Subject: loading robots for our tool-grinding cells

We run automated grinding cells at toolmakers' sites and charge per ground tool, so every repair and idle hour is ours to pay. We need 1,500 six-axis handling robots a year, each complete with gripper and air valves. They take blanks from a pallet and load them into the grinder.

The robot must carry 10 kg at the tool flange and reach 1,420 mm from its base axis to the wrist centre. This gripper takes shanks of 6 to 16 mm, up to 1 kg each. With a straight wrist, the forearm enters a 280 mm square hatch and may roll there. We need 300° of swing at the base and 110° of wrist bend either way. The three main axes must turn at 170°/s or more, the wrist axes at 350°/s. Positions must repeat within 0.1 mm. A power cut must not drop the blank.

It bolts to our pedestal, 320 mm square on top, with four M16 anchors on a 250 mm square. Our other grippers need eight M4 threads and a 4 mm pin on a 62 mm circle, with a 72 mm pilot. The cabinet supplies 200 V three-phase; average draw should stay within 1 kW. Air is 6 bar. Site hoists lift 150 kg.

The air is full of grinding oil mist and carbide dust, three shifts a day, so we ask for IP54. Lines to the gripper must not snag on the hatch. One fitter with hand tools must be able to change any motor on site without removing the wrist. The robot must still know its position after a year in store.

We can pay about €18,000 per robot, without cabinet. We understand that you have machining, gear cutting, sheet metal, moulding, printing, electronics and paint shops, and the usual foundries, forges, heat treaters and component suppliers.

---

## What the stretched arm asks of each axis

The worst case is the arm stretched level, with 10 kg at the flange besides the gripper. An upper arm of 600 mm and a forearm with 640 mm length and 200 mm rise give √(640² + 200²) = 670 mm beyond the elbow. With 150 mm of shoulder offset, reach is 150 + 600 + 670 = 1,420 mm.

The flange lies 100 mm past the wrist centre, so the payload alone puts 98 N × 1.37 m = 134 N m on J2. Torques for the whole arm rest on estimated masses and are still to be tested.

| Axis | Needed | Rated |
|---|---|---|
| J1 | about 75 kg m² to swing; 490 N m reaches 210°/s in about 0.6 s | 490 N m |
| J2 | about 484 N m | 412 N m, peak 1,029 |
| J3 | about 190 N m | 220 N m |
| J4, J5 | 9.8 N m payload + about 7.5 N m gripper = 17 N m, before the wrist's own weight | 39 and 34 N m |
| J6 | 10 kg held 100 mm off axis: 9.8 N m | 24 N m |

At rest, J2 exceeds its reducer's rating only near full stretch with full payload. Its motor needs 484 / 126 = 3.8 N m and gives 8. The reducer's rating sets its life under the mean load, while starts and stops may reach 1,029 N m. That leaves 1,029 − 484 = 545 N m to move 10 kg at full stretch. With this gripper and a 1 kg blank at the fingertips, J2 needs 484 − 134 + 9.8 × 1.69 = 367 N m there, within the rating. For heavier grippers, the reducer's life has to be worked out from their mean load.

## Keeping the hatch and the lines clear

| Choice | Taken | Rejected, and why |
|---|---|---|
| J1 drive | Motor beside the axis, hollow reducer | Motor on the axis: its 130 mm body closes the cable passage |
| J5 drive | Motor lying along the forearm | Motor on the J5 axis: even from the wrist housing's inner face, 57 mm out, its 105 mm length reaches 162 mm against the hatch's 140 mm half width |
| J5 and J6 motors | In the forearm | Behind the elbow: nested tubes through J4 need more bearings and seals |
| Gripper lines | Through wrist and flange | Outside: they wind round the flange as J6 turns and can catch on the hatch |
| Links beyond J2 | Cast aluminium | Cast iron, 2.7 times as dense: each extra kilogram at the elbow adds 5.9 N m to J2 |

The wrist body hangs on one side of the forearm, leaving the middle free for a 34 mm conduit into the wrist's 46 mm passage. The conduit ends in a 46 mm swivel ring, which lies in the tool flange's own recess of 46.4 mm by 6.2 mm, so that other grippers need none. This leaves 1.8 mm beside the counterbores of the flange's screws; the recess for a 50 mm ring would cut 0.2 mm into them. As J5 bends, the conduit slides up to 90 mm through its bush; a service coil of 258 mm on a 104 mm span supplies the length. Rolling about J4, the forearm and wrist sweep a circle of about 236 mm.

## Gearing for speed and a steady stop

J1 to J3 use cycloidal reducers with their own main bearings. J1's spur pair, 100/28, and its 32.54:1 reducer give 116:1. At 210°/s the motor turns at about 4,070 rpm. J3 to J6 need about 5,000 rpm, so these speeds are purchase conditions.

Tooth play in J1's spur pair totals 0.16 mm at a 75 mm radius. Behind the reducer this becomes 0.16 / 75 / 32.54 × 1,520 = 0.10 mm at the flange on reversal. Loading moves should therefore approach from one side.

J4 to J6 have little width, so hypoid pairs take 25:1, 50:1 and 22:1 in one mesh. Spur pairs bring J4 and J5 to 75:1 and J6 to 49.5:1; a mitre pair turns J6 round the passage. Crossed roller bearings carry tilting loads in one short row at each wrist axis.

Every motor has a spring brake. Brakes can hold the arm while the grinder cuts, which saves power.

## Joints that survive an emergency stop

J2's brake can put 12 × 126 = 1,512 N m on the arm joint. Eight M10 screws of grade 12.9 on a 42 mm radius hold 8 × 46 kN × 0.1 × 0.042 m = 1,550 N m by friction. That margin is thin, so two 8 mm shear pins back them up. The pins stand in radial slots, so the pilot alone centres the arm. J3 uses eight M8 screws and two pins likewise.

At the cover screws the hollow upper arm keeps a second moment of area of about 2.0 million mm⁴. J2's brake gives 1,512,000 × 45 / 2,000,000 = 34 MPa there, against a yield strength of about 165 MPa for sand-cast, heat-treated A356. Fatigue at the screws' threaded holes, under J2's repeated 1,029 N m, is still to be worked out.

The 283 mm foot fits the pedestal. J2's peak torque alone pulls about 1,029 / (2 × 0.25) = 2.1 kN on each of two anchors.

## Making 1,500 a year at the price

Sand cores form the hollow links without milling them from solid, and the patterns cost less than permanent dies for seven different castings. J1 and J2 share one motor, and J4 to J6 share another, though J5's has two threaded holes in its flange. This also cuts the spares stock.

| Pieces | Material and process | What it asks of the shape |
|---|---|---|
| Base | Grey iron, sand-cast, milled | 1.5° draft, 3 mm stock on machined faces |
| Turret | Ductile iron, sand-cast, milled | Cores for gear room and J2 motor; its weight does not load J2 |
| Upper arm, elbow, forearm, wrist housing and body | A356, sand-cast, milled | Core openings, draft, machined pilots |
| Spur gears | 16MnCr5, hobbed, case-hardened | Ground bores or journals |
| Shafts, spindle, hub, cable pipe, coupling, bearing retainer, tool flange | C45, turned | Hardened, ground lands where lip seals run |
| Bearing spacers | 11SMnPb30, turned | Preload spacers ground on both faces |
| Gear cases, small covers, seal ring, cover spacers, tool adapter, gripper plates, post, fingers | 6061-T6, milled or turned | Open pockets; fingers finished black |
| Arm covers and brackets | S355 sheet, laser-cut; bent except the flat hub cover | Bend radius of one thickness |
| Connector box and harness bracket | DC01 sheet, laser-cut and bent | The same |
| Tray and valve bracket | Stainless 304 sheet, laser-cut and bent | Tray's locating holes reamed after bending |
| Encoder caps | PBT-GF30, moulded | 2 mm wall, 4° draft |
| Forearm cover | PC-ABS, moulded | 3 mm wall, open front end |
| Gaskets | NBR, die-cut | Flat frames |
| Encoder boards | FR4 | 40 mm discs, common to all motors |

Motors, reducers, hypoid and mitre sets, bearings, seals, valves and gripper are bought.

## Holding the blank

Each finger has a 90° groove, 3.5 mm deep, along the tool axis. A 6 mm shank is gripped 0.24 mm before the jaw's closed end. A 16 mm shank leaves 1.3 mm to open on each side.

At 330 N a jaw and a friction of 0.1, the grip holds 66 N against 10 N of blank. The valve has two solenoids and stays where it was when power fails. A long cut can also empty the air line, so the gripper must have springs that keep its jaws closed without air. Their force has to be worked out for a 1 kg blank while the arm brakes, and they may make the gripper longer.

## Cables and stored position

The harness rises through J1's 48 mm pipe, loops to the upper arm, runs under its cover and loops again to the elbow. Seven lines pass J4 in a 24 mm bundle: four motor cables, the sensor lead and two hoses.

Four C cells in the base keep the turn counters alive. Six boards at 10 µA use 0.06 mA × 8,760 h = 0.53 Ah a year.

## Building it, and changing a motor

Assembly runs upward: base, J1 reducer, turret, J2, upper arm, J3, elbow, J4 and forearm. The wrist drives and wrist follow, then harness, remaining covers, valves and gripper. Shims set the hypoid and mitre gears.

Each motor carries its axis's brake, so the fitter first props the arm. J1 to J4 motors come off from outside, J1's and J4's after a sheet cover. For J5 and J6, the forearm's side cover comes off first. For J5, the fitter then drains the wrist oil, takes out two screws from behind and two from the wrist's front, draws the motor back 42.5 mm and lifts it out sideways. For J6, a coupling slides forward and the motor lifts out with its gear case.

## Check against the request

| Target | Verdict |
|---|---|
| 10 kg | Met at the flange: at full stretch J2 needs about 484 N m, over its 412 N m rating but under half its peak; the reducer's life with heavier grippers is to be worked out |
| Reach 1,420 mm | Met: 1,420 mm |
| Shanks 6 to 16 mm, 1 kg | Met for size and weight at rest; grip on long blanks in fast moves to be tested |
| 280 mm hatch | Met: 236 mm sweep |
| Swing 300°, bend 110° | Met: 340°; about 130°, where the gripper tray meets the wrist housing, so J5's limit, 140° in the model, must be set lower with this gripper; the harness's twist in J1 and the conduit's bending are to be tested at both ends |
| 170 and 350°/s | To be tested; designed for at least 190 and 400°/s, one axis at a time: J6's motor also turns with J5, so the two can't always run at full speed together |
| Repeat within 0.1 mm | To be tested, approaching from one side |
| No drop in a power cut | Missed in a long cut: the grip holds only while air pressure lasts, and losing air can release the blank |
| Pedestal, anchors, tool flange | Met: the flange itself takes the conduit's swivel ring. A gripper's opening for the lines may be up to 42 mm wide, so that its back keeps the ring in |
| 200 V; 1 kW average | Met; draw to be tested |
| Air at 6 bar | Met: the gripper is made for 6 bar, the valve for up to 8 |
| 150 kg | To be weighed: 136 kg estimated, before the gripper springs |
| IP54 | Not met as drawn: J1's cable pipe is open into the base, behind the connector, and needs a seal round the harness; the forearm cover's EPDM strip swells in oil and has to become NBR. Then to be tested; gear rooms have seals, caps and connector box gaskets, the forearm cover a strip |
| Three shifts a day | Not shown: the lives of reducers, gear sets and moving lines have to be worked out for the loading cycle |
| Lines clear of the hatch | To be tested: the conduit is open for about 250 mm between forearm and wrist body, and the hoses and sensor lead beside the gripper, though all lie within the sweep |
| Motor change, wrist on | Met with the arm propped; J5 needs an oil drain |
| A year in store | To be tested: 0.53 Ah estimated |
| €18,000 | Not costed; served by sand castings, shared motors and common encoder boards |

Two more trade-offs remain. The J2 and J3 reducers are special units, 8% smaller across than catalogue ones of the same ratings. Before release, their maker must prove these ratings, and that J2's bears its brake's 1,512 N m in an emergency stop. The operator would have to stock them; we have yet to ask whether he will. And 10 kg is a flange rating: at the fingertips, 424 mm from J5, it would overload that axis.

The model that follows still lacks the gripper springs, the seal round J1's harness and the NBR strip. These and the proof of the reducers hold up its release: please don't order grippers from it before the springs are in.

design.py (build123d, millimetres) builds the pieces and their assembly, and ends with product, the parts list, where each made piece names the folder of its shop programs. Its other words: bodies: what moves as one, the first standing still; joins: how the copies of a body hold; joints: a tree, each at 0 in the pose drawn; couples: gears, screws, belts and cables; cables: drawn only; order: each copy with the way it comes from, and how far; show: about six seconds of the product at work; stands: false if it is held, hung or bolted down; mounted: what a wall, door or bench holds; yearly: how many are made in a year; spec: the ratings, loads, sizes and flows of such a product; drives: what moves each axis; tools: tool points with their payload; tolerances: datums, sizes and fits that matter, by piece. Part 1 of 6:

FILE: design.py
"""Six-axis hollow-wrist handling robot, 10 kg at 1,420 mm, with the valves and gripper of a tool-grinding cell."""

import math
from functools import cache
from typing import NamedTuple

from build123d import *


# ---------------------------------------------------------------- Datum faces and screwed joints
# Each link has its own frame: x forward, y to the robot's left, z up. A datum's z points out of the metal.

def top(z, x=0, y=0):
    return Pos(x, y, z)


def under(z, x=0, y=0):
    return Pos(x, y, z) * Rot(180, 0, 0)


def right(y, x=0, z=0):
    return Pos(x, y, z) * Rot(90, 0, 0)


def left(y, x=0, z=0):
    return Pos(x, y, z) * Rot(-90, 0, 0)


def front(x, y=0, z=0):
    return Location(Plane((x, y, z), (0, 1, 0), (1, 0, 0)))


def rear(x, y=0, z=0):
    return Location(Plane((x, y, z), (0, 1, 0), (-1, 0, 0)))


def polar(r, *angles):
    return [(r * math.cos(math.radians(a)), r * math.sin(math.radians(a))) for a in angles]


def circle_of(count, d, first=0):
    return polar(d / 2, *(first + 360 * k / count for k in range(count)))


def grid(us, vs):
    return [(u, v) for u in us for v in vs]


def beside(spot, *steps):
    return [(spot[0] + u, spot[1] + v) for u, v in steps]


def box(u0, u1, v0, v1):
    return [(u0, v0), (u1, v0), (u1, v1), (u0, v1)]


# thread: pitch, clearance hole, counterbore, head, socket (ISO 4762)
METRIC = {2.5: (0.45, 2.9, 5, 4.5, 2), 3: (0.5, 3.4, 6.5, 5.5, 2.5), 4: (0.7, 4.5, 8, 7, 3), 5: (0.8, 5.5, 9.5, 8.5, 4), 6: (1, 6.6, 11, 10, 5), 8: (1.25, 9, 14.5, 13, 6), 10: (1.5, 11, 17.5, 16, 8)}
BUTTON_HEADS = {3: (5.7, 1.65, 2), 4: (7.6, 2.2, 2.5), 5: (9.5, 2.75, 3), 6: (10.5, 3.3, 4), 8: (14, 4.4, 5)}  # across, high, socket (ISO 7380)


class Screws(NamedTuple):
    """A set of screws: the face under their heads, their places on it, and how much they clamp."""
    seat: Location
    spots: list
    m: float
    length: float
    grip: float
    kind: str = "Cap"

    def on(self, frame):
        return self._replace(seat=frame * self.seat)

    def places(self):
        return [self.seat * Pos(*spot) for spot in self.spots]


class Motor(NamedTuple):
    """An AC servo motor with brake. Its flange lies on z = 0 and its shaft points down."""
    side: float
    flange: float
    pilot: float
    pcd: float
    m: float
    body: float
    plate: float
    shaft: float
    collar: float
    shoulder: float
    tip: float
    end_m: float
    socket: tuple
    socket_at: float
    key: float


def motor_screws(motor, length):
    """A motor's four screws, through its flange."""
    return Screws(top(motor.flange), circle_of(4, motor.pcd, 45), motor.m, length, motor.flange)


class Reducer(NamedTuple):
    """A two-stage cycloidal reducer. The case seats on z = 0, its pilot reaches back from there, and the carrier's face looks up."""
    case: float
    width: float
    pilot: float
    back: float
    planets: float
    carrier: float
    face: float
    bore: float
    crank_r: float
    crank: float
    pins: int
    pin: float


class Gear(NamedTuple):
    module: float
    teeth: int

    @property
    def pitch_r(self):
        return self.module * self.teeth / 2

    @property
    def tip_r(self):
        return self.pitch_r + self.module


class Cap(NamedTuple):
    flange: float
    body: float
    height: float
    pcd: float
    m: float
    socket: tuple


# ---------------------------------------------------------------- Axes
SHOULDER_OUT, SHOULDER_UP = 150, 450
ARM, ELBOW_UP, FOREARM, WRIST = 600, 200, 640, 100
POSE = {"J1": -45, "J2": 48.5, "J3": 18, "J4": 35, "J5": -60, "J6": 0}
BASE_FRONT = -180  # the base faces away from its connector box
TRAVEL = {"J1": (BASE_FRONT - 170, BASE_FRONT + 170), "J2": (-90, 160), "J3": (-70, 190), "J4": (-190, 190), "J5": (-140, 140), "J6": (-270, 270)}

BASE = Location()
TURRET = Rot(0, 0, POSE["J1"])
UPPER = TURRET * Pos(SHOULDER_OUT, 0, SHOULDER_UP) * Rot(0, POSE["J2"], 0)
ELBOW = UPPER * Pos(0, 0, ARM) * Rot(0, -POSE["J3"], 0)
FORE = ELBOW * Pos(0, 0, ELBOW_UP) * Rot(POSE["J4"], 0, 0)
HAND = FORE * Pos(FOREARM, 0, 0) * Rot(0, -POSE["J5"], 0)
TOOL = HAND * Rot(POSE["J6"], 0, 0)

# ---------------------------------------------------------------- Shop sizes
STOCK = 3  # on cast faces that are machined
DRAFT = math.tan(math.radians(1.5))
LEAD = 0.5  # lead-in chamfers
EDGE_BREAK = 0.3  # on cut edges that a hand meets; where a mill or a tumbler makes it, it is not drawn
SLIP = 0.02  # a pilot or journal is so much under its bore
LIGHT_PRESS, CUP_PRESS = 0.01, 0.04  # how tight a bearing ring without a clip sits, and a needle bearing's drawn cup in aluminium
SPIGOT = 5
BACKLASH = 0.08
CORD, GROOVE_DEEP, GROOVE_WIDE = 1.5, 1.15, 2.1  # O-rings
CASE_RING, PLANET_T, MAIN_BALL, CARRIER_RING, DISC_GAP, CARRIER_LID = 2.5, 5.5, 2, 2, 1, 8
GEAR_FACE, PINION_FACE = 10, 11
KEYS = {9: (3, 1.8, 1.4), 12: (4, 2.5, 1.8), 14: (5, 3, 2.3), 15: (5, 3, 2.3), 22: (6, 3.5, 2.8)}  # shaft: DIN 6885 key, depth in shaft and hub
WASHER_HOLES = {3: 3.2, 4: 4.3, 5: 5.3, 6: 6.4, 8: 8.4}
END_WASHERS = {3: (12, 2), 4: (14.5, 2), 5: (15, 2.5), 6: (18, 3), 8: (28, 3)}  # screw: across and thick
HARD_WASHERS = {8: (8.4, 16, 1.6), 10: (10.5, 20, 2)}  # ISO 7089, 300 HV: inside, outside, thick
SHEAR_PIN = (8, 20)  # ISO 8734, half in each piece
# The second dowel of a pair is a diamond pin, which allows for the scatter of their distance: its shank's oversize, its lands' play, and its rhombus' long diagonal in diameters and sharp angle
DIAMOND_PRESS, DIAMOND_PLAY, DIAMOND_DIAGONAL, DIAMOND_ANGLE = 0.025, 0.02, 1.5, 60
PIN_SLOT = (9, 8.1)  # a shear pin is pressed into the carrier and stands in a radial slot of the casting, so the pilot alone centres and the pins take only torque
SHIM = 0.5  # nominal: the fitter picks each one, in steps of 0.02
NIP = 0.3  # a ring that clamps a bearing stays so far off its own seat
FOAM, FOAM_GAP = (3, 2), 1.4  # sealing strip: wide and thick, and the gap that it fills
CAP_GASKET, BOX_GASKET, SQUEEZED = 1, 2, 0.8  # flat gaskets: thick, and the share of it that is left under the screws
MARK_D = 3  # the two zero marks of an axis stand side by side when it is at zero
LAND_HRC = 55  # every land under a lip seal is induction-hardened and plunge-ground, Ra 0.2 to 0.8 without lead
# shims, inside and outside: the first two take up a pinion's end play, the others set a gear to its marked mounting distance
SHIMS = {"Wrist shim": (17, 24), "J4 shim": (22, 32), "Small gear shim": (12, 15), "Gear shim": (15, 20), "J4 ring shim": (80, 96), "J5 bearing shim": (76, 80)}
EARTH_WASHER = (6.4, 18, 1.6)  # inside, outside, thick
GREASE_PLUG = (10, 1, 8, 14, 3)  # DIN 908 M10 x 1: thread, pitch, length, collar, collar's height
PORT_PLUG = (8, 1, 8)  # DIN 906 M8 x 1, flush: thread, pitch, length

# ---------------------------------------------------------------- Motors and encoders
LARGE = Motor(side=130, flange=14, pilot=110, pcd=145, m=8, body=163, plate=10, shaft=22, collar=28, shoulder=13, tip=42, end_m=8, socket=(44, 56, 52), socket_at=118, key=20)
MEDIUM = Motor(side=90, flange=11, pilot=80, pcd=100, m=6, body=122, plate=8, shaft=14, collar=18, shoulder=20, tip=40, end_m=5, socket=(30, 32, 22), socket_at=88, key=16)
SMALL = Motor(side=60, flange=8, pilot=50, pcd=70, m=5, body=80, plate=5, shaft=9, collar=12, shoulder=22, tip=32, end_m=3, socket=(14, 18, 9), socket_at=66, key=8)
MOTOR_PILOT, FLANGE_CORNER = 5, {LARGE: 14, MEDIUM: 8, SMALL: 5}  # each pilot carries an O-ring
MOTOR_BEARINGS = {LARGE: (30, 62, 16), MEDIUM: (20, 42, 12), SMALL: (15, 28, 7)}
MOTOR_CORNER, AIR_GAP_R, STATOR_SLOTS, MAGNET_D = 0.31, 0.57, 12, 6  # the first two as shares of side and stator
LARGE_CAP = Cap(flange=90, body=84, height=29, pcd=80, m=4, socket=(22, 16))
SMALL_CAP = Cap(flange=60, body=52, height=19, pcd=53, m=3, socket=(12, 9))
CAP_OF = {LARGE: LARGE_CAP, MEDIUM: LARGE_CAP, SMALL: SMALL_CAP}
CAP_WALL, CAP_FLANGE, CAP_DRAFT, CAP_LIFT = 2, 3, 4, SQUEEZED * CAP_GASKET
CAP_FILLET = CAP_WALL / 2  # in the corners inside
LEAD_WAY_D = 3.5  # from the encoder's socket through the end plate
BOARD_D, BOARD_T, BOARD_POST, BOARD_HOLE = 40, 1.6, 6, 2.7
BOARD_SCREWS = Screws(top(BOARD_POST + BOARD_T), [(0, -16), (0, 16)], 2.5, 6, BOARD_T)
CAP_SCREWS = {cap: Screws(top(CAP_LIFT + CAP_FLANGE), circle_of(4, cap.pcd, 45), cap.m, 2 * cap.m + 2, CAP_LIFT + CAP_FLANGE) for cap in (LARGE_CAP, SMALL_CAP)}

# ---------------------------------------------------------------- Base and J1
FOOT, FOOT_T, ANCHOR_PITCH, ANCHOR_HOLE = 283, 16, 250, 18  # four M16 anchors
ANCHORS = grid((-ANCHOR_PITCH / 2, ANCHOR_PITCH / 2), (-ANCHOR_PITCH / 2, ANCHOR_PITCH / 2))
BASE_TOP, BASE_CROWN, BASE_WALL, BASE_ROOF = 228, 224, 9, 206
FLANK = 113
COLUMN = [(-134, -FLANK, 85), (105, -FLANK, 12), (105, FLANK, 12), (-134, FLANK, 85)]
# Threads in both flanks for four M10 swivel lifting eyes, which lift the folded robot and are then taken out
EYEBOLT, EYEBOLT_BOSS, EYEBOLT_UP = (10, 19), (30, 29), 70  # thread and its depth; the boss inside: across, and long from the flank
EYEBOLTS = [datum(side * (FLANK + (BASE_CROWN - EYEBOLT_UP) * DRAFT), x, EYEBOLT_UP) * Rot(side * math.degrees(math.atan(DRAFT)), 0, 0) for datum, side in ((right, -1), (left, 1)) for x in (-36, 80)]
BOX_FACE, BOX_DEEP, BOX_HALF, BOX_LOW, BOX_HIGH, BOX_T, BOX_EAR, BOX_LIFT = 103, 60, 88, 148, 222, 2, 17, SQUEEZED * BOX_GASKET
BOX_WINDOW = box(-66, 72, 156, 200)
BOX_SCREWS = Screws(front(BOX_FACE + BOX_LIFT + BOX_T), grid((-BOX_HALF - 10, BOX_HALF + 10), (158, 210)), 5, 12, BOX_LIFT + BOX_T)
PANEL = front(BOX_FACE + BOX_DEEP, 0, (BOX_LOW + BOX_HIGH) / 2)
CONNECTOR_AT, CONNECTOR_FLANGE, CONNECTOR_HOOD, CONNECTOR_CUT = PANEL * Pos(13, 0), (140, 43.4, 4), (120, 43, 29, 80), (112, 35)  # rectangular housing, size 24 B
CONNECTOR_SCREWS = Screws(top(CONNECTOR_FLANGE[2]), grid((-65, 65), (-16, 16)), 4, 10, CONNECTOR_FLANGE[2] + BOX_T)
CLINCH_NUT = (5.4, 0.9, 7.9, 2)  # M4: shank and body, each across and high
AIR_SPOTS, AIR_D = [(-70, -17), (-70, 19)], 12
BATTERY_UP, BATTERY_CASE, BATTERY_FLANGE, CELL = 85, (56, 52), (68, 2), (26, 50)  # in the wall under the connector box
BATTERY_AT = front(COLUMN[1][0] + (BASE_CROWN - BATTERY_UP) * DRAFT, 0, BATTERY_UP) * Rot(-math.degrees(math.atan(DRAFT)), 0, 0)
CELL_SPOTS = grid((-13.5, 13.5), (-13.5, 13.5))
LID_SCREWS = Screws(top(2 * BATTERY_FLANGE[1]), [(-30, -29), (30, 29)], 3, 10, 2 * BATTERY_FLANGE[1])
BATTERY_SCREWS = Screws(top(BATTERY_FLANGE[1]), [(-30, 29), (30, -29)], 3, 8, BATTERY_FLANGE[1])
EARTH_SCREWS = Screws(front(BOX_FACE + EARTH_WASHER[2]), [(0, 135), (-50, 209)], 6, 10, EARTH_WASHER[2])  # one for the cell's earth, one inside the box
RISER_D, RISER_Y, RISER_TIE_X, HARNESS_BRACKET_LOW = 44, -12, 70, 198.5  # the harness is tied here, so that J1 doesn't twist it at the connectors
HARNESS_BRACKET_SCREWS = Screws(front(BOX_FACE + BOX_T), [(RISER_Y - 12, 210), (RISER_Y + 12, 210)], 5, 10, BOX_T)

J1_REDUCER = Reducer(case=216, width=55, pilot=166, back=5, planets=-5, carrier=150, face=61, bore=77, crank_r=56, crank=20, pins=40, pin=4)
TURRET_FOOT = 285
J1_REDUCER_AT = under(TURRET_FOOT)
J1_SEAT = TURRET_FOOT - J1_REDUCER.face
J1_CARRIER_SCREWS = Screws(top(272), polar(61, 68, 90, 112, 248, 270, 292), 10, 60, 272 - J1_SEAT)
J1_CASE_SCREWS = Screws(top(320), polar(98, 26, 48, 158, 180, 210, 240, 270, 300), 10, 50, 320 - TURRET_FOOT)
PIPE_OD, PIPE_ID, PIPE_FLANGE, PIPE_FLANGE_T, PIPE_L = 55, 48, 84, 5, 130
CENTRE_GEAR, J1_PINION = Gear(1.5, 100), Gear(1.5, 28)
CENTRE_GEAR_LOW, CENTRE_GEAR_HIGH, SLEEVE_D, SLEEVE_BORE, SLEEVE_TOP = 303, 318, 98, 60, 305
J1_PINION_L, J1_PINION_HUB = 30, (36, 12)
CENTRE_GEAR_SCREWS = Screws(top(312), circle_of(6, 87), 5, 16, 312 - SLEEVE_TOP)
J1_BEARING, J1_BEARING_AT = (70, 90, 10), 322
J1_JOURNAL = J1_BEARING[0] + LIGHT_PRESS
PIPE_SEAL = (55, 72, 8)
BUFFER_D, BUFFER_L, BUFFER_HEAD, BUFFER_SPIGOT = 26, 26, 16, 18  # the spigot sits in a bore and takes the blow's shear
J1_STOP_R, STOP_SHOULDER, STOP_NOSE, STOP_THREAD = 122, (26, 30), (14, 14), (16, 1.5, 16)
J1_BUFFER_SCREW = Screws(top(BASE_TOP + BUFFER_HEAD), [(-J1_STOP_R, 0)], 10, 35, BUFFER_HEAD + SPIGOT)
J1_MARK_ANGLE = -70
# Grease comes down from the turret's gear room through three holes in the carrier's upper flange, crosses the discs, and leaves by a fourth in its lower flange and a way in the base
J1_GREASE_HOLES, J1_GREASE_D, J1_OUTLET_UP = polar(58, 48, 132, 228, 312), 10, 214
J1_OUTLET_X, J1_OUTLET_Y = J1_GREASE_HOLES[0]
BASE_PORTS = {"J1 grease outlet": (left(FLANK, J1_OUTLET_X, J1_OUTLET_UP), FLANK - J1_OUTLET_Y)}

# ---------------------------------------------------------------- Turret and J2
DISC = [(0, TURRET_FOOT - STOCK), (111, TURRET_FOOT - STOCK), (128, 301, 14), (126, 322, 8), (115, 333, 8), (0, 333)]
DECK_TOP, REAR_PAD_TOP = 345, 328
DISC_RIB, DISC_RIB_HIGH, DISC_LUG = (box(30, 39, 286, 311), 100), 3, (box(45, 63, 294, 313), 123)  # their outlines, and how far from the middle the first begins and the second ends
DECK = [(-105, -80, 11), (25, -80, 11), (25, 23), (66, 64, 11), (66, 180, 11), (-105, 180, 11)]
DECK_WEB = (box(26, 52, 325, DECK_TOP), 44)  # joins the deck to the upright, over the centre gear's bearing: its outline, and how far from the middle it ends
J1_MOTOR_ANGLE = 103
J1_MOTOR_X, J1_MOTOR_Y = polar(CENTRE_GEAR.pitch_r + J1_PINION.pitch_r, J1_MOTOR_ANGLE)[0]
J1_MOTOR_AT = top(DECK_TOP, J1_MOTOR_X, J1_MOTOR_Y) * Rot(0, 0, -90)
J1_MOTOR_SCREWS = motor_screws(LARGE, 25).on(J1_MOTOR_AT)
GEAR_ROOM_TOP, PINION_ROOM_D, PINION_ROOM_LOW = 321, 50, 290
UPRIGHT = [(44, 292, 6), (140, 286, 10), (226, 388, 22), (225, 528, 16), (66, 528, 22), (46, 490, 30)]
UPRIGHT_EDGE = [(-70, 260), (66, 260), (62, 300, 20), (42, 390, 60), (20, 462, 90), (13, 545), (-70, 545)]
UPRIGHT_ROOM = [(58, 338, 8), (168, 338, 8), (216, 394, 8), (216, 517, 8), (80, 517, 8), (58, 480, 8)]
J2_FACE, J2_MOTOR_FACE = -50, -30
J2_PAD = [(112, 340, 8), (146, 340, 8), (221, 408, 30), (221, 524, 30), (80, 524, 14), (52, 490, 14), (52, 386, 10)]
J2_REDUCER = Reducer(case=146, width=34, pilot=122, back=9, planets=36.5, carrier=114, face=51, bore=35, crank_r=35, crank=14, pins=40, pin=3)
J2_REDUCER_AT = right(J2_FACE, SHOULDER_OUT, SHOULDER_UP)
J2_MOTOR_AT = left(J2_MOTOR_FACE, SHOULDER_OUT, SHOULDER_UP) * Rot(0, 0, 90)
J2_MOTOR_SCREWS = motor_screws(LARGE, 25).on(J2_MOTOR_AT)
J2_CASE_SCREWS = Screws(top(27), circle_of(12, 133), 6, 40, 27)
J2_STOP_R = 98
J2_BUFFER_SCREWS = J1_BUFFER_SCREW._replace(seat=J2_REDUCER_AT * top(BUFFER_HEAD), spots=polar(J2_STOP_R, 257, 213))
TURRET_COVER_T, TURRET_COVER_LOW, TURRET_COVER_HIGH, TURRET_COVER_CORNER = 2.5, 356, 494, -34
TURRET_COVER_BEND, TURRET_COVER_WING, SLEEVE_GATE = 31, 84, (22, 72, 420)  # the gate: from, to, top
TURRET_COVER_SCREWS = Screws(right(J2_FACE - TURRET_COVER_T), [(61, 432), (62, 482)], 5, 10, TURRET_COVER_T, "Button")
BRACKET_T = 2.5
TURRET_BRACKET_AT, TURRET_BRACKET_BEND, TURRET_TIE_AT = top(REAR_PAD_TOP, -100, -92), 20, 36
TURRET_BRACKET_SCREWS = Screws(TURRET_BRACKET_AT * Pos(0, 0, BRACKET_T), [(-8, 2), (-8, 18)], 5, 12, BRACKET_T)
J1_PLUG_AT = top(DECK_TOP, 14, -51)  # lets the air out at the first filling
# grease ports: their place, and the length of their passage. Each reducer has its inlet at one end and its outlet at the other
TURRET_PORTS = {"J1 grease inlet": (left(J1_MOTOR_Y + 32, J1_MOTOR_X, 296), 12), "J2 grease inlet": (top(526.5, 167, -40), 42)}
CARRIER_PORTS = {"J2 grease outlet": (top(J2_REDUCER.face), CARRIER_LID)}  # behind the hub cover

# ---------------------------------------------------------------- Upper arm and J3
ARM_J2_FACE, ARM_J3_FACE, ARM_BACK = -86, -105, -197
HUB_R, ELBOW_HUB_R = 80, 63
# along the arm: half width, outer face, inner face, half width of both, and how far the inner chamfer rises
ARM_ROWS = [(0, 80, -139, -82, 66, 76, 7), (45, 73, -151, -82, 59, 68, 6), (88, 59, -165, -85, 47, 50, 9), (135, 50, -182, -108, 41, 37, 16), (205, 46, -197, -129, 39, 31, 20),
            (300, 45, -197, -130, 39, 30, 21), (455, 45, -197, -130, 39, 30, 21), (508, 48, -196, -116, 39, 36, 15), (555, 57, -176, -101, 42, 52, 8), (600, 63, -159, -101, 45, 59, 7)]
ARM_END_FACES = (-119, -128)  # the outer face at the two tips
GROOVE_HALF = 21
GROOVE_FLOOR = [(-215, 70), (-149, 70), (-150, 130, 40), (-173, 215, 40), (-173, 470, 40), (-159, 520, 40), (-159, 612), (-215, 612)]
# the hollow: half width, outer side, inner side
ARM_ROOM_ROWS = [(40, 34, -137, -115), (60, 37, -139, -115), (88, 42, -141, -106), (135, 38, -143, -121), (215, 32, -165, -141), (460, 32, -165, -139), (515, 36, -151, -124), (545, 37, -150, -129), (612, 28, -147, -128)]
CORE_HOLES, CORE_HOLE_D = (235, 440), 34
DRAINS_AT, DRAINS, DRAIN_D = right(-173), grid((-7, 7), CORE_HOLES), 6.8  # in the groove's floor, behind the core holes
HUB_ROOM_R, HUB_WALL = 53, -112
# The arm and the elbow each sit on their carrier with eight 12.9 screws on hardened washers, and two shear pins keep a hard stop from shifting them
J2_CARRIER_SCREWS = Screws(right(HUB_WALL), polar(42, 48, 76, 104, 132, 228, 256, 284, 312), 10, 25, J2_FACE - J2_REDUCER.face - HUB_WALL)
J2_PINS, J2_PINS_AT = polar(48, 29, 209), right(J2_FACE - J2_REDUCER.face)
HUB_COVER_AT, HUB_COVER_T = right(-135.5) * Rot(15, 0, 0), 2
HUB_COVER = [(-62, -63, 60), (62, -63, 60), (60, 28, 40), (36, 84, 8), (-36, 84, 8), (-60, 28, 40)]
HUB_COVER_SCREWS = Screws(HUB_COVER_AT * Pos(0, 0, HUB_COVER_T), [(-41, 0), (41, 0)], 8, 16, HUB_COVER_T, "Button")
HUB_NOTCH = box(-149, -110, 51, 82)
STOP_LUG, ELBOW_LUG = (38, 88, 112, -58), (48, 513, 552, -87)  # half width, from and to along the arm, and the inner face
J3_STOP_R, J3_OVERRUN, ELBOW_LUG_R = 75, 3, 64  # the buffer meets the lug's two flanks so many degrees past J3's range
ELBOW_LUG_HALF = 180 - (TRAVEL["J3"][1] - TRAVEL["J3"][0]) / 2 - J3_OVERRUN - math.degrees(math.asin(BUFFER_D / 2 / J3_STOP_R))
ARM_COVER_T, ARM_COVER_HALF, ARM_COVER_KNEE, ARM_COVER_END, ARM_COVER_TAIL, ARM_SPACER = 2, 35, 190, 538, 58, (14, 6)
ARM_COVER_BEND = 11
ARM_PADS = ARM_BACK + 2
ARM_COVER_AT = right(ARM_PADS - ARM_SPACER[1])
ARM_COVER_SCREWS = Screws(ARM_COVER_AT * top(ARM_COVER_T), grid((-28, 28), (202, 502)), 8, 20, ARM_SPACER[1] + ARM_COVER_T, "Button")
TIE = (30, 4.8, 1.2)  # between its slots, wide, thick
HARNESS_D, SLEEVE_OD, CONDUIT_D = 24, 36, 34
ARM_TIES, TAIL_TIES, SPARE_TIE = (245, 462, 518), (8, 30), 270
J3_REDUCER = Reducer(case=122, width=26, pilot=100, back=15, planets=-15, carrier=94, face=39, bore=25, crank_r=28, crank=11, pins=40, pin=3)
J3_REDUCER_AT = left(ARM_J3_FACE, 0, ARM)
END_CAP, END_CAP_AT = (72, 6), J3_REDUCER_AT * top(-J3_REDUCER.back - 2)  # closes the J3 reducer's grease room
ARM_PORTS, ARM_GREASE_WAY = {"J3 grease outlet": (rear(-52.5, -134, ARM) * Rot(0, -19, 0), 12)}, (-43, 5)  # the way to it from behind the reducer: its place and diameter
J3_CASE_SCREWS = Screws(top(20), circle_of(12, 111, 15), 5, 30, 20)

# ---------------------------------------------------------------- Elbow and J4
WEB_FACE, WEB_BACK, J3_MOTOR_FACE, J3_WELL = -78, -54, -40, -54
WEB = [(-64, -64, 62), (28, -64, 62), (140, 62, 20), (138, 118, 30), (116, 180), (64, 180), (46, 69, 14), (-64, 69, 40)]
WEB_PAD = [(-59, -59, 57), (26, -59, 57), (134, 62, 14), (133, 90, 8), (104, 90, 8), (60, 64, 20), (-59, 64, 36)]
J3_MOTOR_AT = left(J3_MOTOR_FACE) * Rot(0, 0, 180)
J3_MOTOR_SCREWS = motor_screws(MEDIUM, 22).on(J3_MOTOR_AT)
J3_CARRIER_SCREWS = Screws(left(J3_WELL), polar(31, 42, 74, 106, 138, 222, 254, 286, 318), 8, 25, J3_WELL - ARM_J3_FACE - J3_REDUCER.face)
J3_PINS = polar(35, 18, 198)
ELBOW_PORTS = {"J3 grease inlet": (rear(-47.5, -48.5), 12)}
J3_BUFFER_SCREW = J1_BUFFER_SCREW._replace(seat=right(WEB_FACE - BUFFER_HEAD), spots=polar(J3_STOP_R, 90 - sum(TRAVEL["J3"]) / 2))
J4_AXIS = front(0, 0, ELBOW_UP)
BARREL_REAR, BARREL_WAIST, BARREL_FRONT, BARREL_R, BARREL_NOSE_R = 58, 122, 172, 82, 61
J4_ROOM_D, J4_BEARING, J4_BEARING_AT, J4_NECK_D, J4_SEAL = 140, (80, 120, 16), 126, 104, (90, 110, 12)
RETAINER_T = 6
J4_RETAINER_SCREWS = Screws(under(J4_BEARING_AT - RETAINER_T), circle_of(8, 130, 22.5), 4, 16, RETAINER_T + NIP)
FOREARM_REAR, SPINDLE_END, SPINDLE_SHOULDER, SPINDLE_TAIL = 174, 177, 120, 50
J4_RING_SCREWS = Screws(under(108), circle_of(8, 66, 22.5), 6, 80, SPINDLE_END - 108)
J4_RING_R, J4_OFFSET, J4_DRIVE_X, J4_HEAD_R = (50, 64), 40, 86, 9  # hypoid set
REAR_COVER_D, REAR_COVER_T = 162, 4
REAR_COVER_SCREWS = Screws(under(BARREL_REAR - REAR_COVER_T), circle_of(8, 152, 22.5), 4, 12, REAR_COVER_T)
J4_PINION, J4_WHEEL = Gear(1, 26), Gear(1, 78)
J4_MOTOR_Y = J4_OFFSET - J4_PINION.pitch_r - J4_WHEEL.pitch_r
GEARBOX_FOOT, HOUSING_T, HOUSING_BOSS, BOSS_END = 90, 14, [(*c, 15) for c in box(-28, 28, -21, 21)], 40
GEARBOX = [(34, -68, 10), (138, -68, 14), (138, 96, 22), (34, 96, 22)]
GEARBOX_PAD = [(15, -19, 11), (57, -19), (79, -46, 11), (160, -46, 11), (160, 115, 11), (15, 115, 11)]  # the foot is relieved beside the web
J4_MOTOR_AT = under(GEARBOX_FOOT - HOUSING_T, J4_DRIVE_X, J4_MOTOR_Y) * Rot(0, 0, -90)
J4_MOTOR_SCREWS = motor_screws(SMALL, 16).on(J4_MOTOR_AT)
J4_SHAFT_AT = top(0, J4_DRIVE_X, J4_OFFSET)
J4_SHAFT_BEARING, J4_BEARINGS_AT, J4_WHEEL_LOW = (15, 32, 9), (45, 78), 98
J4_NEEDLES, J4_NEEDLES_AT, J4_GREASE_WAY = (20, 26, 12), 123, (22, 6)  # HK2012 close behind the pinion's head, and a hole so far beside it
HOUSING = [(36, -30, 6), (60, -46, 6), (136, -46, 8), (136, 92, 20), (36, 92, 20)]
HOUSING_SCREWS = Screws(under(GEARBOX_FOOT - HOUSING_T), [(45, 8), (127, 22), (45, -78), (127, -78)], 6, 25, HOUSING_T)
HOUSING_PORTS = {"J4 grease outlet": (under(GEARBOX_FOOT - HOUSING_T, J4_DRIVE_X, 76), HOUSING_T)}
HOUSING_DOWELS, DOWEL = [(45, 6), (127, 66)], (4, 10)  # across the wheel's room from each other
BEARING_CAP_T = 6
BEARING_CAP_SCREWS = Screws(under(BOSS_END - BEARING_CAP_T), [(-22, 0), (22, 0)], 4, 14, BEARING_CAP_T)
J4_COVER_T, J4_COVER_FRONT, J4_COVER_LOW, J4_COVER_SIDES, J4_COVER_DEEP = 1.5, 120, -68, (-46, 70), 66
J4_COVER_SCREWS = Screws(under(GEARBOX_FOOT - HOUSING_T - J4_COVER_T), [(129, -6), (129, -50)], 4, 10, J4_COVER_T)
ELBOW_BRACKET_SCREWS = Screws(right(WEB_FACE - BRACKET_T), [(106, 48), (120, 74)], 5, 12, BRACKET_T, "Button")
ELBOW_TONGUE, ELBOW_LIP, ELBOW_BRACKET_WIDE, ELBOW_TIE_AT = ((121, 21), (162, 72)), (39, 42), 40, 21  # the lip: its bend and length
VALVE_PAD, VALVE_BACK, VALVE_FACE, VALVE_T = 66, -25, -55, 5
VALVE_BRACKET_SCREWS = Screws(top(VALVE_PAD + VALVE_T), [(-16, -66), (16, -66)], 6, 16, VALVE_T)
MANIFOLD, VALVE, VALVE_PLUG = box(-68, 12, 84, 138), box(-64, 12, 138, 176), box(-40, -11, 176, 208)
SOLENOIDS, SOLENOID = (-87, -11), (47, 34)
VALVE_NOTCHES, PLUG_WINDOW = [box(x, x + 14, 138, 141) for x in (-54, -28)], box(-33, -22, 187, 198)
MANIFOLD_PORTS, FITTING_L = (126, 112), 12
REGULATORS, REGULATOR_D, KNOB_D, REGULATOR_L, KNOB_L = [(-53, 120), (-3, 121)], 28, 32, 38, 24
VALVE_SCREWS = Screws(top(VALVE[2][1] + SOLENOID[1]), [(SOLENOIDS[0] + SOLENOID[0] - 11, -40), (SOLENOIDS[1] + 11, -40)], 4, 80, SOLENOID[1] + VALVE[2][1] - VALVE[0][1])
VALVE_PLUG_SCREW = Screws(top(VALVE_PLUG[2][1]), [(-25.5, -40)], 4, 40, VALVE_PLUG[2][1] - VALVE_PLUG[0][1])
REGULATOR_THREAD, KNOB_THREAD = (20, 1, 8), (6, 1, 12)
MANIFOLD_SCREWS = Screws(left(VALVE_BACK + VALVE_T), grid((-55, 0), (-96, -128)), 5, 14, VALVE_T)
J4_PLUG_AT = top(ELBOW_UP + BARREL_R - 2, 92)

# ---------------------------------------------------------------- Forearm and wrist drives
FORE_FRONT, FORE_STEP, FORE_WALL_AT, FORE_REAR_WALL = 490, 410, 474, 192
FORE_SIDE, FORE_SPLIT, FORE_INNER, FORE_HALF, FORE_FLAT, FORE_WALL = -107, -84, -27, 56, 33, 5
PASSAGE_D, CONDUIT_WAY, CONDUIT_WAY_D = 46, (-2, 20), 42
WRIST_PINION, WRIST_WHEEL = Gear(1, 20), Gear(1, 30)
J5_SHAFT, J6_SHAFT = (-83, 26), (-85, -18)  # y, z of the hypoid pinions
WRIST_CENTRES = WRIST_PINION.pitch_r + WRIST_WHEEL.pitch_r
J5_MOTOR, DRIVE_SHAFT = beside(J5_SHAFT, *polar(WRIST_CENTRES, -44))[0], beside(J6_SHAFT, *polar(WRIST_CENTRES, -30))[0]
J6_MOTOR = (DRIVE_SHAFT[0], DRIVE_SHAFT[1] + WRIST_CENTRES)
BLOCK_FRONT, GEAR_POCKET = 522, 25
# Both wrist motors come out under the side cover while the wrist stays on: J5's is drawn back with its pinion, and J6's lifts off its dowels with its gear case
J6_MOTOR_X, MOTOR_PLATE_T, GEAR_CASE_DEEP, GEAR_COVER_T, LEDGE, LEDGE_FOOT = 286, 34, 13, 6, -62, 16  # the motor plate is the case of J6's first gears
J5_MOTOR_AT, J5_DRAW = rear(FORE_WALL_AT, *J5_MOTOR) * Rot(0, 0, -90), 42.5
# Its two screws by the cover go in from behind; the two by the far wall come from the wrist housing's front, into threads in its flange
J5_MOTOR_SCREWS = Screws(J5_MOTOR_AT * top(SMALL.flange), polar(SMALL.pcd / 2, -45, -135), SMALL.m, 16, SMALL.flange)
J5_FRONT_SCREWS = Screws(front(BLOCK_FRONT, *J5_MOTOR), polar(SMALL.pcd / 2, 45, -45), SMALL.m, 55, BLOCK_FRONT - FORE_WALL_AT)
J6_MOTOR_AT = rear(J6_MOTOR_X, *J6_MOTOR) * Rot(0, 0, -90)
J6_MOTOR_SCREWS = motor_screws(SMALL, 16).on(J6_MOTOR_AT)
# Walls that the drives stand close to are milled: their outline, and their floor
J5_BED, CASE_BED = (box(395, FORE_WALL_AT, -24, 40.5), -33.5), (box(J6_MOTOR_X - 6.5, J6_MOTOR_X + 47, -51.5, -37), -53)
CAP_RECESS = (box(180, 200, J6_MOTOR[1] - 28, J6_MOTOR[1] + 28), -36)
GEAR_CASE_FACE, GEAR_CASE_FOOT = J6_MOTOR_X + MOTOR_PLATE_T, [(-94, -40, 3), (-82, -49.5, 4), (-58, -49.5, 8), (-33, -38, 4)]
MOTOR_PLATE = [*GEAR_CASE_FOOT, (-33, 25.5, 3), (-46, 25.5), (-51, 23, 4.2), (LEDGE, 23, 4.2), (LEDGE, 49, 1), (LEDGE - LEDGE_FOOT, 49, 1), (LEDGE - LEDGE_FOOT, 25.5, 4.2), (-94, 25.5, 4)]
GEAR_COVER = [*GEAR_CASE_FOOT, (-33, -28, 8), (-42, 11, 5), (-85, 11, 5), (-94, -28, 8)]
GEAR_ROOMS = (2 * WRIST_WHEEL.tip_r + 1.5, 2 * WRIST_PINION.tip_r + 3)
GEAR_COVER_SCREWS = Screws(top(GEAR_CASE_FACE + 3), beside(J6_MOTOR, (-16, 10), (16, 10)) + beside(DRIVE_SHAFT, (-22.5, -4), (22.5, -4)), 3, 10, 3)
GEAR_CASE_PORTS = {f"J6 grease {name}": (rear(-94, z, GEAR_CASE_FACE - GEAR_CASE_DEEP / 2), passage) for name, z, passage in (("inlet", -4, 19), ("outlet", -25, 16))}
MOTOR_PLATE_SCREWS = Screws(right(LEDGE - LEDGE_FOOT), beside((J6_MOTOR_X, 0), (6, 43.5), (28, 35)), 6, 30, LEDGE_FOOT)
LEDGE_DOWELS, LEDGE_DOWEL, LEDGE_BACK = beside((J6_MOTOR_X, 0), (6, 33.5), (28, 45)), (5, 24), -34
SHAFT_BEARING, TAIL_BEARING, CIRCLIP = (12, 24, 6), (12, 21, 5), (25.2, 1.3)
DRIVE_BEARING_AT, DRIVE_SHAFT_D, SHAFT_COLLAR_D, GEAR_SPACER = 480, 14, 14.5, 11
DRIVE_SEAL = (DRIVE_SHAFT_D, 20, 5)  # keeps the wrist's oil from the motors
FRONT_GEARS, TAIL_AT = DRIVE_BEARING_AT + SHAFT_BEARING[2] + GEAR_SPACER, J6_MOTOR_X + SMALL.shoulder - TAIL_BEARING[2]
REAR_WHEEL = TAIL_AT + TAIL_BEARING[2] + SHIM
COVER_BEARING_AT = REAR_WHEEL + GEAR_FACE + SHIM
WHEEL_COLLAR = (COVER_BEARING_AT + TAIL_BEARING[2], GEAR_CASE_FACE + GEAR_COVER_T)
CASE_SEAL, COVER_BOSS, COVER_BOSS_END = (TAIL_BEARING[0], 20, 5), 25, GEAR_CASE_FACE + 11.5
# A keyed sleeve couples the wheel shaft to the drive shaft; with its two set screws slack it slides forward, clear of the wheel shaft
COUPLING_D, COUPLING_L, COUPLING_AT, SET_SCREW = 17, 24, COVER_BOSS_END + 1, (4, 4)
COUPLING_SEATS, SHAFT_BREAK = (COUPLING_L / 4 - 0.5, 3 * COUPLING_L / 4 - 0.5), COUPLING_AT + COUPLING_L / 2
SHAFT_NECK = SHAFT_BREAK + COUPLING_L + 1
FORE_COVER_WALL, FORE_COVER_FOOT, FORE_COVER_AT = 3, 8, right(FORE_SPLIT - FOAM_GAP)  # it stands on six feet, and its rim on the sealing strip
FORE_COVER_FILLET = FORE_COVER_WALL / 2  # in the corners inside
FORE_PANEL, SEAM = box(198, 468, -28, 28), (1.2, 0.6)  # the seam round its flat: wide and deep
FORE_COVER_SCREWS = Screws(FORE_COVER_AT * top(FORE_COVER_WALL), grid((185, 272, 444), (-45.5, 45.5)), 4, 14, FORE_COVER_WALL + FOAM_GAP)
WRIST_SCREWS = Screws(front(BLOCK_FRONT), grid((-48, -35), (-45, 45)), 6, 45, BLOCK_FRONT - FORE_FRONT)
OUTER_WRIST_SCREWS = Screws(rear(FORE_WALL_AT), [(-99.5, -10), (-99.5, 1)], 5, 30, FORE_FRONT - FORE_WALL_AT)  # under the cover, between the two wheels' rooms
WRIST_DOWELS = [(-70, 47), (-38, -32)]
J5_AXIS = left(0, FOREARM)
NOSE_R, NOSE_OUTER, NOSE_INNER, NOSE_ROOM_D, NOSE_FLOOR, NOSE_NECK_D = 57, -97, -57, 94, -71, 74
PINION_BEARINGS_AT, PINION_TOE, PINION_HEAD_R, PINION_WAY_D = (518, 570), 620, 6, 17
WRIST_NEEDLES, WRIST_NEEDLES_AT = (14, 20, 12), 580  # HK1412 close behind each pinion's head
PINION_NECK_END, PINION_TAPER = WRIST_NEEDLES_AT + WRIST_NEEDLES[2] + 1, 2  # past the needles the shank steps down, clear of the wrist cover's spigot
J5_RING_R, J6_RING_R, MESH_GAP = (33, 45), (28, 40), 0.2
J5_BEARING, J5_BEARING_AT, J5_SEAL, SEAL_RING_D, SEAL_RING_T = (50, 80, 13), -68, (60, 75, 7), 110, 9.5
SEAL_RING_SCREWS = Screws(top(NOSE_INNER + 5), circle_of(8, 98, 22.5), 4, 12, 5)
NOSE_COVER_T, NOSE_COVER_FLATS = 6, 109
NOSE_COVER_SCREWS = Screws(under(NOSE_OUTER - 2), circle_of(8, 104), 4, 10, 2)
NOSE_PLUGS = Screws(under(NOSE_OUTER - NOSE_COVER_T), [(-32, -4), (20, 32), (38, 2), (26, -28)], 6, 6, 0, "Button")
SIGHT_GLASS_AT, SIGHT_GLASS = under(NOSE_OUTER - NOSE_COVER_T) * Pos(-6, 30), (16, 1.5, 5, 21, 2)
# The hub's joint lies clear of the J6 bore, so that its land runs all round; an O-ring lies at the root of its spigot
HUB_FACE, HUB_FLANGE_T, HUB_D, MITRE_ROOM_D, HUB_SPIGOT = -42, 5, 108, 82, (78, 4)  # the spigot: inside, high
HUB_END = J5_BEARING_AT - 2  # the hub's journal passes the bearing and centres the ring gear
J5_RING_SCREWS = Screws(under(HUB_END - 4), circle_of(8, 41), 4, 12, 4)
CROSS_BEARING, CROSS_BEARINGS_AT, CROSS_END, SPLINE = (15, 32, 9), (HUB_END, -51), -86, (6, 11, 14, 3)  # ISO 14: splines, root, tip, wide
HUB_SCREWS = Screws(under(HUB_FACE - 2.6), circle_of(10, 97)[1:], 4, 10, 2.6, "Button")
HUB_DOWEL = polar(48.5, 162)[0]
MITRE = (32, 38)  # pitch radii at the toe and heel

# ---------------------------------------------------------------- Wrist body and J6
BODY_REAR, BODY_FRONT, BODY_PLATE, BODY_R, MITRE_FLOOR = 22, 68, -24, 53, -31
BODY_PLUGS = [rear(BODY_REAR + 1, 30, z) for z in (-24, 24)]  # fill and vent the oil round the mitre wheel
J6_BEARING, J6_INNER_D, J6_PILOT_D, J6_BEARING_FOOT = (46, 104, 20), 72, 80, 6
J6_SPIGOT, J6_SEAL, J6_ROOM_D, MITRE_ROOM_REAR, MITRE_BACK_D = (50, 1.8), (50, 58, 4), 77, 29, 68
FLANGE_REAR, FLANGE_COLLAR = BODY_FRONT + J6_BEARING[2] + 1, (92, 96)  # the collar: across, and where it ends
J6_BEARING_SCREWS = Screws(top(BODY_FRONT + J6_BEARING_FOOT), circle_of(8, 93, 22.5), 4, 14, J6_BEARING_FOOT)
FLANGE_SCREWS = Screws(top(WRIST - 4.5), circle_of(8, 58, 22.5)[1:], 4, 35, WRIST - 4.5 - BODY_FRONT + SHIM)
FLANGE_DOWEL = polar(31, 22.5)[0]  # a tool goes on one way only

# ---------------------------------------------------------------- Gripper, along the J6 axis
ADAPTER_T, ADAPTER_SINK, TRAY, TRAY_PLAY, TRAY_T, TRAY_END = 12, 2, (92, 82), 0.2, 2.5, 158
ADAPTER_REAR = WRIST - ADAPTER_SINK
ADAPTER_SCREWS = Screws(top(WRIST + 4), circle_of(8, 62), 4, 12, 4)  # the robot's tool flange: 8 x M4 and a 4 H7 pin hole on 62, pilot 72
TRAY_SCREW_AT = ADAPTER_REAR + 7
TRAY_SCREWS = [Screws(Pos(0, 0, TRAY_SCREW_AT) * Rot(0, 0, 90 * k) * front(TRAY[k % 2] / 2 + TRAY_T), [(-26, 0)], 4, 10, TRAY_T, "Stainless") for k in range(4)]
# The second screw of each side has a ground shoulder, which locates the tray in holes reamed through both pieces together
TRAY_PINS, SHOULDER = [screws._replace(spots=[(26, 0)], length=12, kind="Fitted") for screws in TRAY_SCREWS], (5, 5)  # the shoulder: across and long
SWIVEL, SWIVEL_PLAY, SWIVEL_WAY_D = (CONDUIT_D, 46, 6), 0.2, 42  # a split ring on the conduit's end; it lies in the flange's recess, where the adapter shuts it in, and both turn round it
POST, POST_WEB, POST_CORNER, POST_END, TOOL_PLATE_T = (46, 54), 6, 12, 226, 12
POST_SPOTS = grid((-17, 17), (-21, 21))
TOOL_DOWELS, TOOL_DOWEL = [(0, -21), (0, 21)], (5, 24)  # two through tray and upper plate into the post, and two through the lower plate into post and gripper, the last a diamond pin
TOOL_DOWELS_AT = (TRAY_END - TRAY_T, POST_END + (TOOL_PLATE_T - TOOL_DOWEL[1]) / 2)
TRAY_SLOT = (5.2, 7)  # the tray takes the first dowel in a reamed hole and the second in a slot that points at it
UPPER_PLATE, LOWER_PLATE = (72, 84), (54, 96)
UPPER_PLATE_SCREWS, PLATE_NUT = Screws(top(TRAY_END + TOOL_PLATE_T), grid((-29, 29), (-33, 33)), 4, 20, TOOL_PLATE_T + TRAY_T), (4, 7, 3.2)  # their nuts lie in the tray
POST_UPPER_SCREWS = Screws(under(TRAY_END - TRAY_T), POST_SPOTS, 5, 25, TRAY_T + TOOL_PLATE_T)
POST_LOWER_SCREWS = Screws(top(POST_END + 6), POST_SPOTS, 5, 16, 6)
GRIPPER_AT, GRIPPER, GUIDE, JAW, JAW_STROKE = POST_END + TOOL_PLATE_T, (52, 92, 98), (58, 108, 32), (20, 40, 22), 8
GRIPPER_SEAM, GUIDE_SHOULDER, GUIDE_TEETH = 28, 6, (3, 4, 7)  # the teeth on each side of a jaw: how many, deep and thick, and their pitch
SIDE_HOLES, END_HOLES = [(34, 48, 4), (40, 55, 4), (36, 62, 4), (28, 82, 5), (40, 82, 5)], (22, 78, 3)  # from the middle, from the plate, across
SENSOR_SLOTS, SENSOR_SLOT = [(-12, 44), (10, 8)], (2.5, 2)  # in both ends: place and length; wide and deep
GRIPPER_SCREWS = Screws(under(POST_END), grid((-17, 17), (-38, 38)), 6, 22, TOOL_PLATE_T)
JAW_FACE, JAW_GAP = GRIPPER_AT + GRIPPER[2] + 2, 4
AIR_PORTS, SENSOR = [(8, GRIPPER_AT + 52), (20, GRIPPER_AT + 52)], box(-24, 0, -GRIPPER_AT - 64, -GRIPPER_AT - 44)
SENSOR_SCREWS = Screws(left(GRIPPER[1] / 2 + 10), beside((-18, -GRIPPER_AT - 54), (0, -5), (0, 5), (12, 0)), 4, 16, 10)
FINGER_END, FINGER_WIDE, FINGER_THICK, FINGER_FOOT, FINGER_GAP = 424, 18, 12, 14, 0.5
FINGER_TIP, FINGER_TAPER, VEE = (6.5, 32), 18, (3.5, 30)  # the tip: thick and long; the 90 degree seat: deep and long. It centres blanks of 6 to 16
FINGER_SCREWS = Screws(top(JAW_FACE + FINGER_FOOT), [(0, 23), (0, 38)], 5, 25, FINGER_FOOT)
CENTRING_SLEEVE = (5.3, 8, 5)  # the gripper's own, one round each finger screw, half in the jaw and half in the finger

TOOL_WAYS, TOOL_WAY_D = grid((-13, 0, 13), (32,)), 9  # for the sensor's lead and the two hoses

# ---------------------------------------------------------------- Tables
# The spacers between two angular-contact bearings set their preload, so their faces are ground: inner and outer as a matched pair, the cross spacer to its hub's shoulder
SPACER_SQUEEZE = 0.025  # the wrist's slender inner spacer is so much longer than its outer one until the end screw is tight
# spacers: inside, outside, long
SPACERS = {"gear": (12.1, SHAFT_COLLAR_D, GEAR_SPACER),
           "wrist inner": (12.1, SHAFT_COLLAR_D, PINION_BEARINGS_AT[1] - PINION_BEARINGS_AT[0] - SHAFT_BEARING[2] + SPACER_SQUEEZE),
           "wrist outer": (20, SHAFT_BEARING[1] - 0.1, PINION_BEARINGS_AT[1] - PINION_BEARINGS_AT[0] - SHAFT_BEARING[2]),
           "J4 wheel": (15.1, 19, J4_WHEEL_LOW - J4_BEARINGS_AT[1] - J4_SHAFT_BEARING[2] - SHIM),
           "J4 inner": (15.1, 19, J4_BEARINGS_AT[1] - J4_BEARINGS_AT[0] - J4_SHAFT_BEARING[2]),
           "J4 outer": (27, J4_SHAFT_BEARING[1] - 0.1, J4_BEARINGS_AT[1] - J4_BEARINGS_AT[0] - J4_SHAFT_BEARING[2]),
           "cross": (15.1, 19, CROSS_BEARINGS_AT[1] - CROSS_BEARINGS_AT[0] - CROSS_BEARING[2]),
           "cover": (8.5, *ARM_SPACER)}
# rubber bushes that guard and grip cables: inside, outside, long, flange. The conduit slides through the lip of its bush as J5 bends
BUSHES = {"Lead": (4, TOOL_WAY_D, TRAY_T + TOOL_PLATE_T, 12), "Hose": (6, TOOL_WAY_D, TRAY_T + TOOL_PLATE_T + 16, 12), "Conduit": (CONDUIT_D, CONDUIT_WAY_D, 9, 46), "Spindle": (HARNESS_D, PIPE_ID, 12, PIPE_ID)}
CONDUIT_BARB = (1.5, 4)  # snaps behind the forearm's wall, so that the conduit can't draw its bush out: high and long
# screws in each reducer's own frame
CASE_SCREWS = {J1_REDUCER: J1_CASE_SCREWS.on(J1_REDUCER_AT.inverse()), J2_REDUCER: J2_CASE_SCREWS, J3_REDUCER: J3_CASE_SCREWS}
CARRIER_SCREWS = {J1_REDUCER: J1_CARRIER_SCREWS.on(J1_REDUCER_AT.inverse()), J2_REDUCER: J2_CARRIER_SCREWS.on(right(J2_FACE).inverse()), J3_REDUCER: J3_CARRIER_SCREWS.on(left(ARM_J3_FACE).inverse())}
CARRIER_PINS = {J2_REDUCER: J2_PINS, J3_REDUCER: J3_PINS}
INPUT_GEARS = {J2_REDUCER: (LARGE, 49, 34, 42.5), J3_REDUCER: (MEDIUM, 60, 28, 53.5)}  # motor, length, the end screw's seat, where the teeth begin
# zero marks, each in its own piece's frame: its place, and how deep it is drilled from there
MARKS = {"base": (Rot(0, 0, J1_MARK_ANGLE) * top(BASE_CROWN, 112), 1), J1_REDUCER: (J1_REDUCER_AT.inverse() * Rot(0, 0, J1_MARK_ANGLE - BASE_FRONT) * front(J1_REDUCER.case / 2, 0, BASE_TOP + 6), 1),
         J2_REDUCER: (front(J2_REDUCER.case / 2, 0, J2_REDUCER.width - 11), 1), "arm": (front(HUB_R, ARM_J2_FACE - 5), 2.5),
         J3_REDUCER: (rear(-J3_REDUCER.case / 2, 0, J3_REDUCER.width - 4), 1), "web": (rear(WEB[0][0], WEB_FACE + 8), 1.5),
         "barrel": (front(BARREL_FRONT, 0, ELBOW_UP + 58), 1), "forearm": (top(FORE_HALF - 2, FOREARM_REAR + 5), 1.5),
         "seal ring": (right(-SEAL_RING_D / 2, 0, NOSE_INNER + SEAL_RING_T - 4), 1), "hub": (right(-HUB_D / 2, 0, HUB_FACE - HUB_FLANGE_T / 2), 1),
         "J6 bearing": (left(FLANGE_COLLAR[0] / 2, 0, BODY_FRONT + J6_BEARING[2] - 4), 1), "flange": (left(FLANGE_COLLAR[0] / 2, 0, (FLANGE_REAR + FLANGE_COLLAR[1]) / 2), 1)}


def o_ring_bore(seat):
    return seat - 2 * CORD + 0.5


# ---------------------------------------------------------------- Outlines
def rounded(corners, r=0, conic=False):
    """A face from corners (u, v) or (u, v, radius), in their order; the blends are arcs, or conics for a flowing loft."""
    points = [Vector(*c[:2]) for c in corners]
    ends = []
    for k, p in enumerate(points):
        radius = corners[k][2] if len(corners[k]) > 2 else r
        a, b = (points[k - 1] - p).normalized(), (points[(k + 1) % len(points)] - p).normalized()
        half = math.acos(max(a.dot(b), -1)) / 2
        run = radius / math.tan(half)
        ends.append((p + a * run, p if conic else p + (a + b).normalized() * radius * (1 / math.sin(half) - 1), p + b * run) if run > 1e-6 else (p,))
    edges = []
    for k, end in enumerate(ends):
        if len(end) == 3:
            edges.append(Edge.make_bezier(*end) if conic else Edge.make_three_point_arc(*end))
        if (ends[(k + 1) % len(ends)][0] - end[-1]).length > 1e-6:
            edges.append(Edge.make_line(end[-1], ends[(k + 1) % len(ends)][0]))
    face = Face(Wire(edges))
    return face if face.normal_at().Z > 0 else -face


def inset(corners, by):
    """Anticlockwise corners, moved inward."""
    points, moved = [Vector(*c[:2]) for c in corners], []
    for k, p in enumerate(points):
        a, b = (p - points[k - 1]).normalized(), (points[(k + 1) % len(points)] - p).normalized()
        q = p + Vector(-a.Y - b.Y, a.X + b.X) * (by / (1 + a.dot(b)))
        moved.append((q.X, q.Y, *(max(r - math.copysign(1, a.cross(b).Z) * by, 0.5) for r in corners[k][2:])))
    return moved


def disc(d, u=0, v=0):
    return Face(Wire.make_circle(d / 2)).moved(Pos(u, v))


def centred(size, r=0):
    return [(*corner, r) for corner in box(-size[0] / 2, size[0] / 2, -size[1] / 2, size[1] / 2)]


def both_sides(half):
    """The corners of an outline's right half, and their mirror image."""
    return half + [(-c[0], *c[1:]) for c in half[::-1] if c[0]]


def octagon(across, corner, r=0):
    h = across / 2
    return both_sides([(h - corner, -h, r), (h, corner - h, r), (h, h - corner, r), (h - corner, h, r)])


def drafted(at, corners, *heights, parting=0):
    """A prism through these heights over a datum, which narrows to both sides of the parting."""
    return Solid.make_loft([rounded(inset(corners, abs(h - parting) * DRAFT)).outer_wire().moved(at * Pos(0, 0, h)) for h in heights], ruled=True)


def lofted(sections, ruled=True):
    return Solid.make_loft([rounded(corners, conic=not ruled).outer_wire().moved(at) for at, corners in sections], ruled=ruled)


def smooth(rows, step):
    """Rows at even steps along curves that pass through the given ones and never overshoot them."""
    runs = [math.hypot(b[0] - a[0], b[1] - a[1]) for a, b in zip(rows, rows[1:])]
    rates = [[(v - u) / h for u, v in zip(a, b)] for a, b, h in zip(rows, rows[1:], runs)]
    slopes = [rates[0], *([2 * p * q / (p + q) if p * q > 0 else 0 for p, q in zip(a, b)] for a, b in zip(rates, rates[1:])), rates[-1]]
    out, count = [], round(sum(runs) / step)
    for i in range(count + 1):
        s, k = i * sum(runs) / count, 0
        while k < len(runs) - 1 and s > runs[k]:
            s, k = s - runs[k], k + 1
        t, h = s / runs[k], runs[k]
        out.append([(1 + 2 * t) * (1 - t) ** 2 * a + t * (1 - t) ** 2 * h * p + t * t * (3 - 2 * t) * b + t * t * (t - 1) * h * q for a, b, p, q in zip(rows[k], rows[k + 1], slopes[k], slopes[k + 1])])
    return out


# ---------------------------------------------------------------- Features
# Each works on the BuildPart that is open. Those that a machine makes enter the piece's feature tree.
TREE = []


def note(kind, **sizes):
    TREE.append({"kind": kind, **sizes})


def prism(at, face, low, high, mode=Mode.ADD):
    extrude(face.moved(at * Pos(0, 0, low)), high - low, dir=Plane(at).z_dir, mode=mode)


def spun(corners, *places, mode=Mode.ADD):
    """Revolves corners (r, z) about the z axis of each place."""
    solid = Solid.revolve(rounded(corners).moved(Rot(90, 0, 0)), 360, Axis.Z)
    add([solid.moved(at) for at in places or [Location()]], mode=mode)


def broken(profile):
    """An anticlockwise profile with its outer corners chamfered: by LEAD, or by a corner's third number."""
    points, out = [Vector(*c[:2]) for c in profile], []
    for k, p in enumerate(points):
        a, b = points[k - 1] - p, points[(k + 1) % len(points)] - p
        size = profile[k][2] if len(profile[k]) > 2 else min(LEAD, 0.3 * a.length, 0.3 * b.length)
        square = b.normalized().cross(a.normalized()).Z > 0.9
        out += [p + a.normalized() * size, p + b.normalized() * size] if square and size and p.X else [p]
    return [(p.X, p.Y) for p in out]


def turned(*profile):
    note("turned", profile=broken(profile))
    spun(broken(profile))
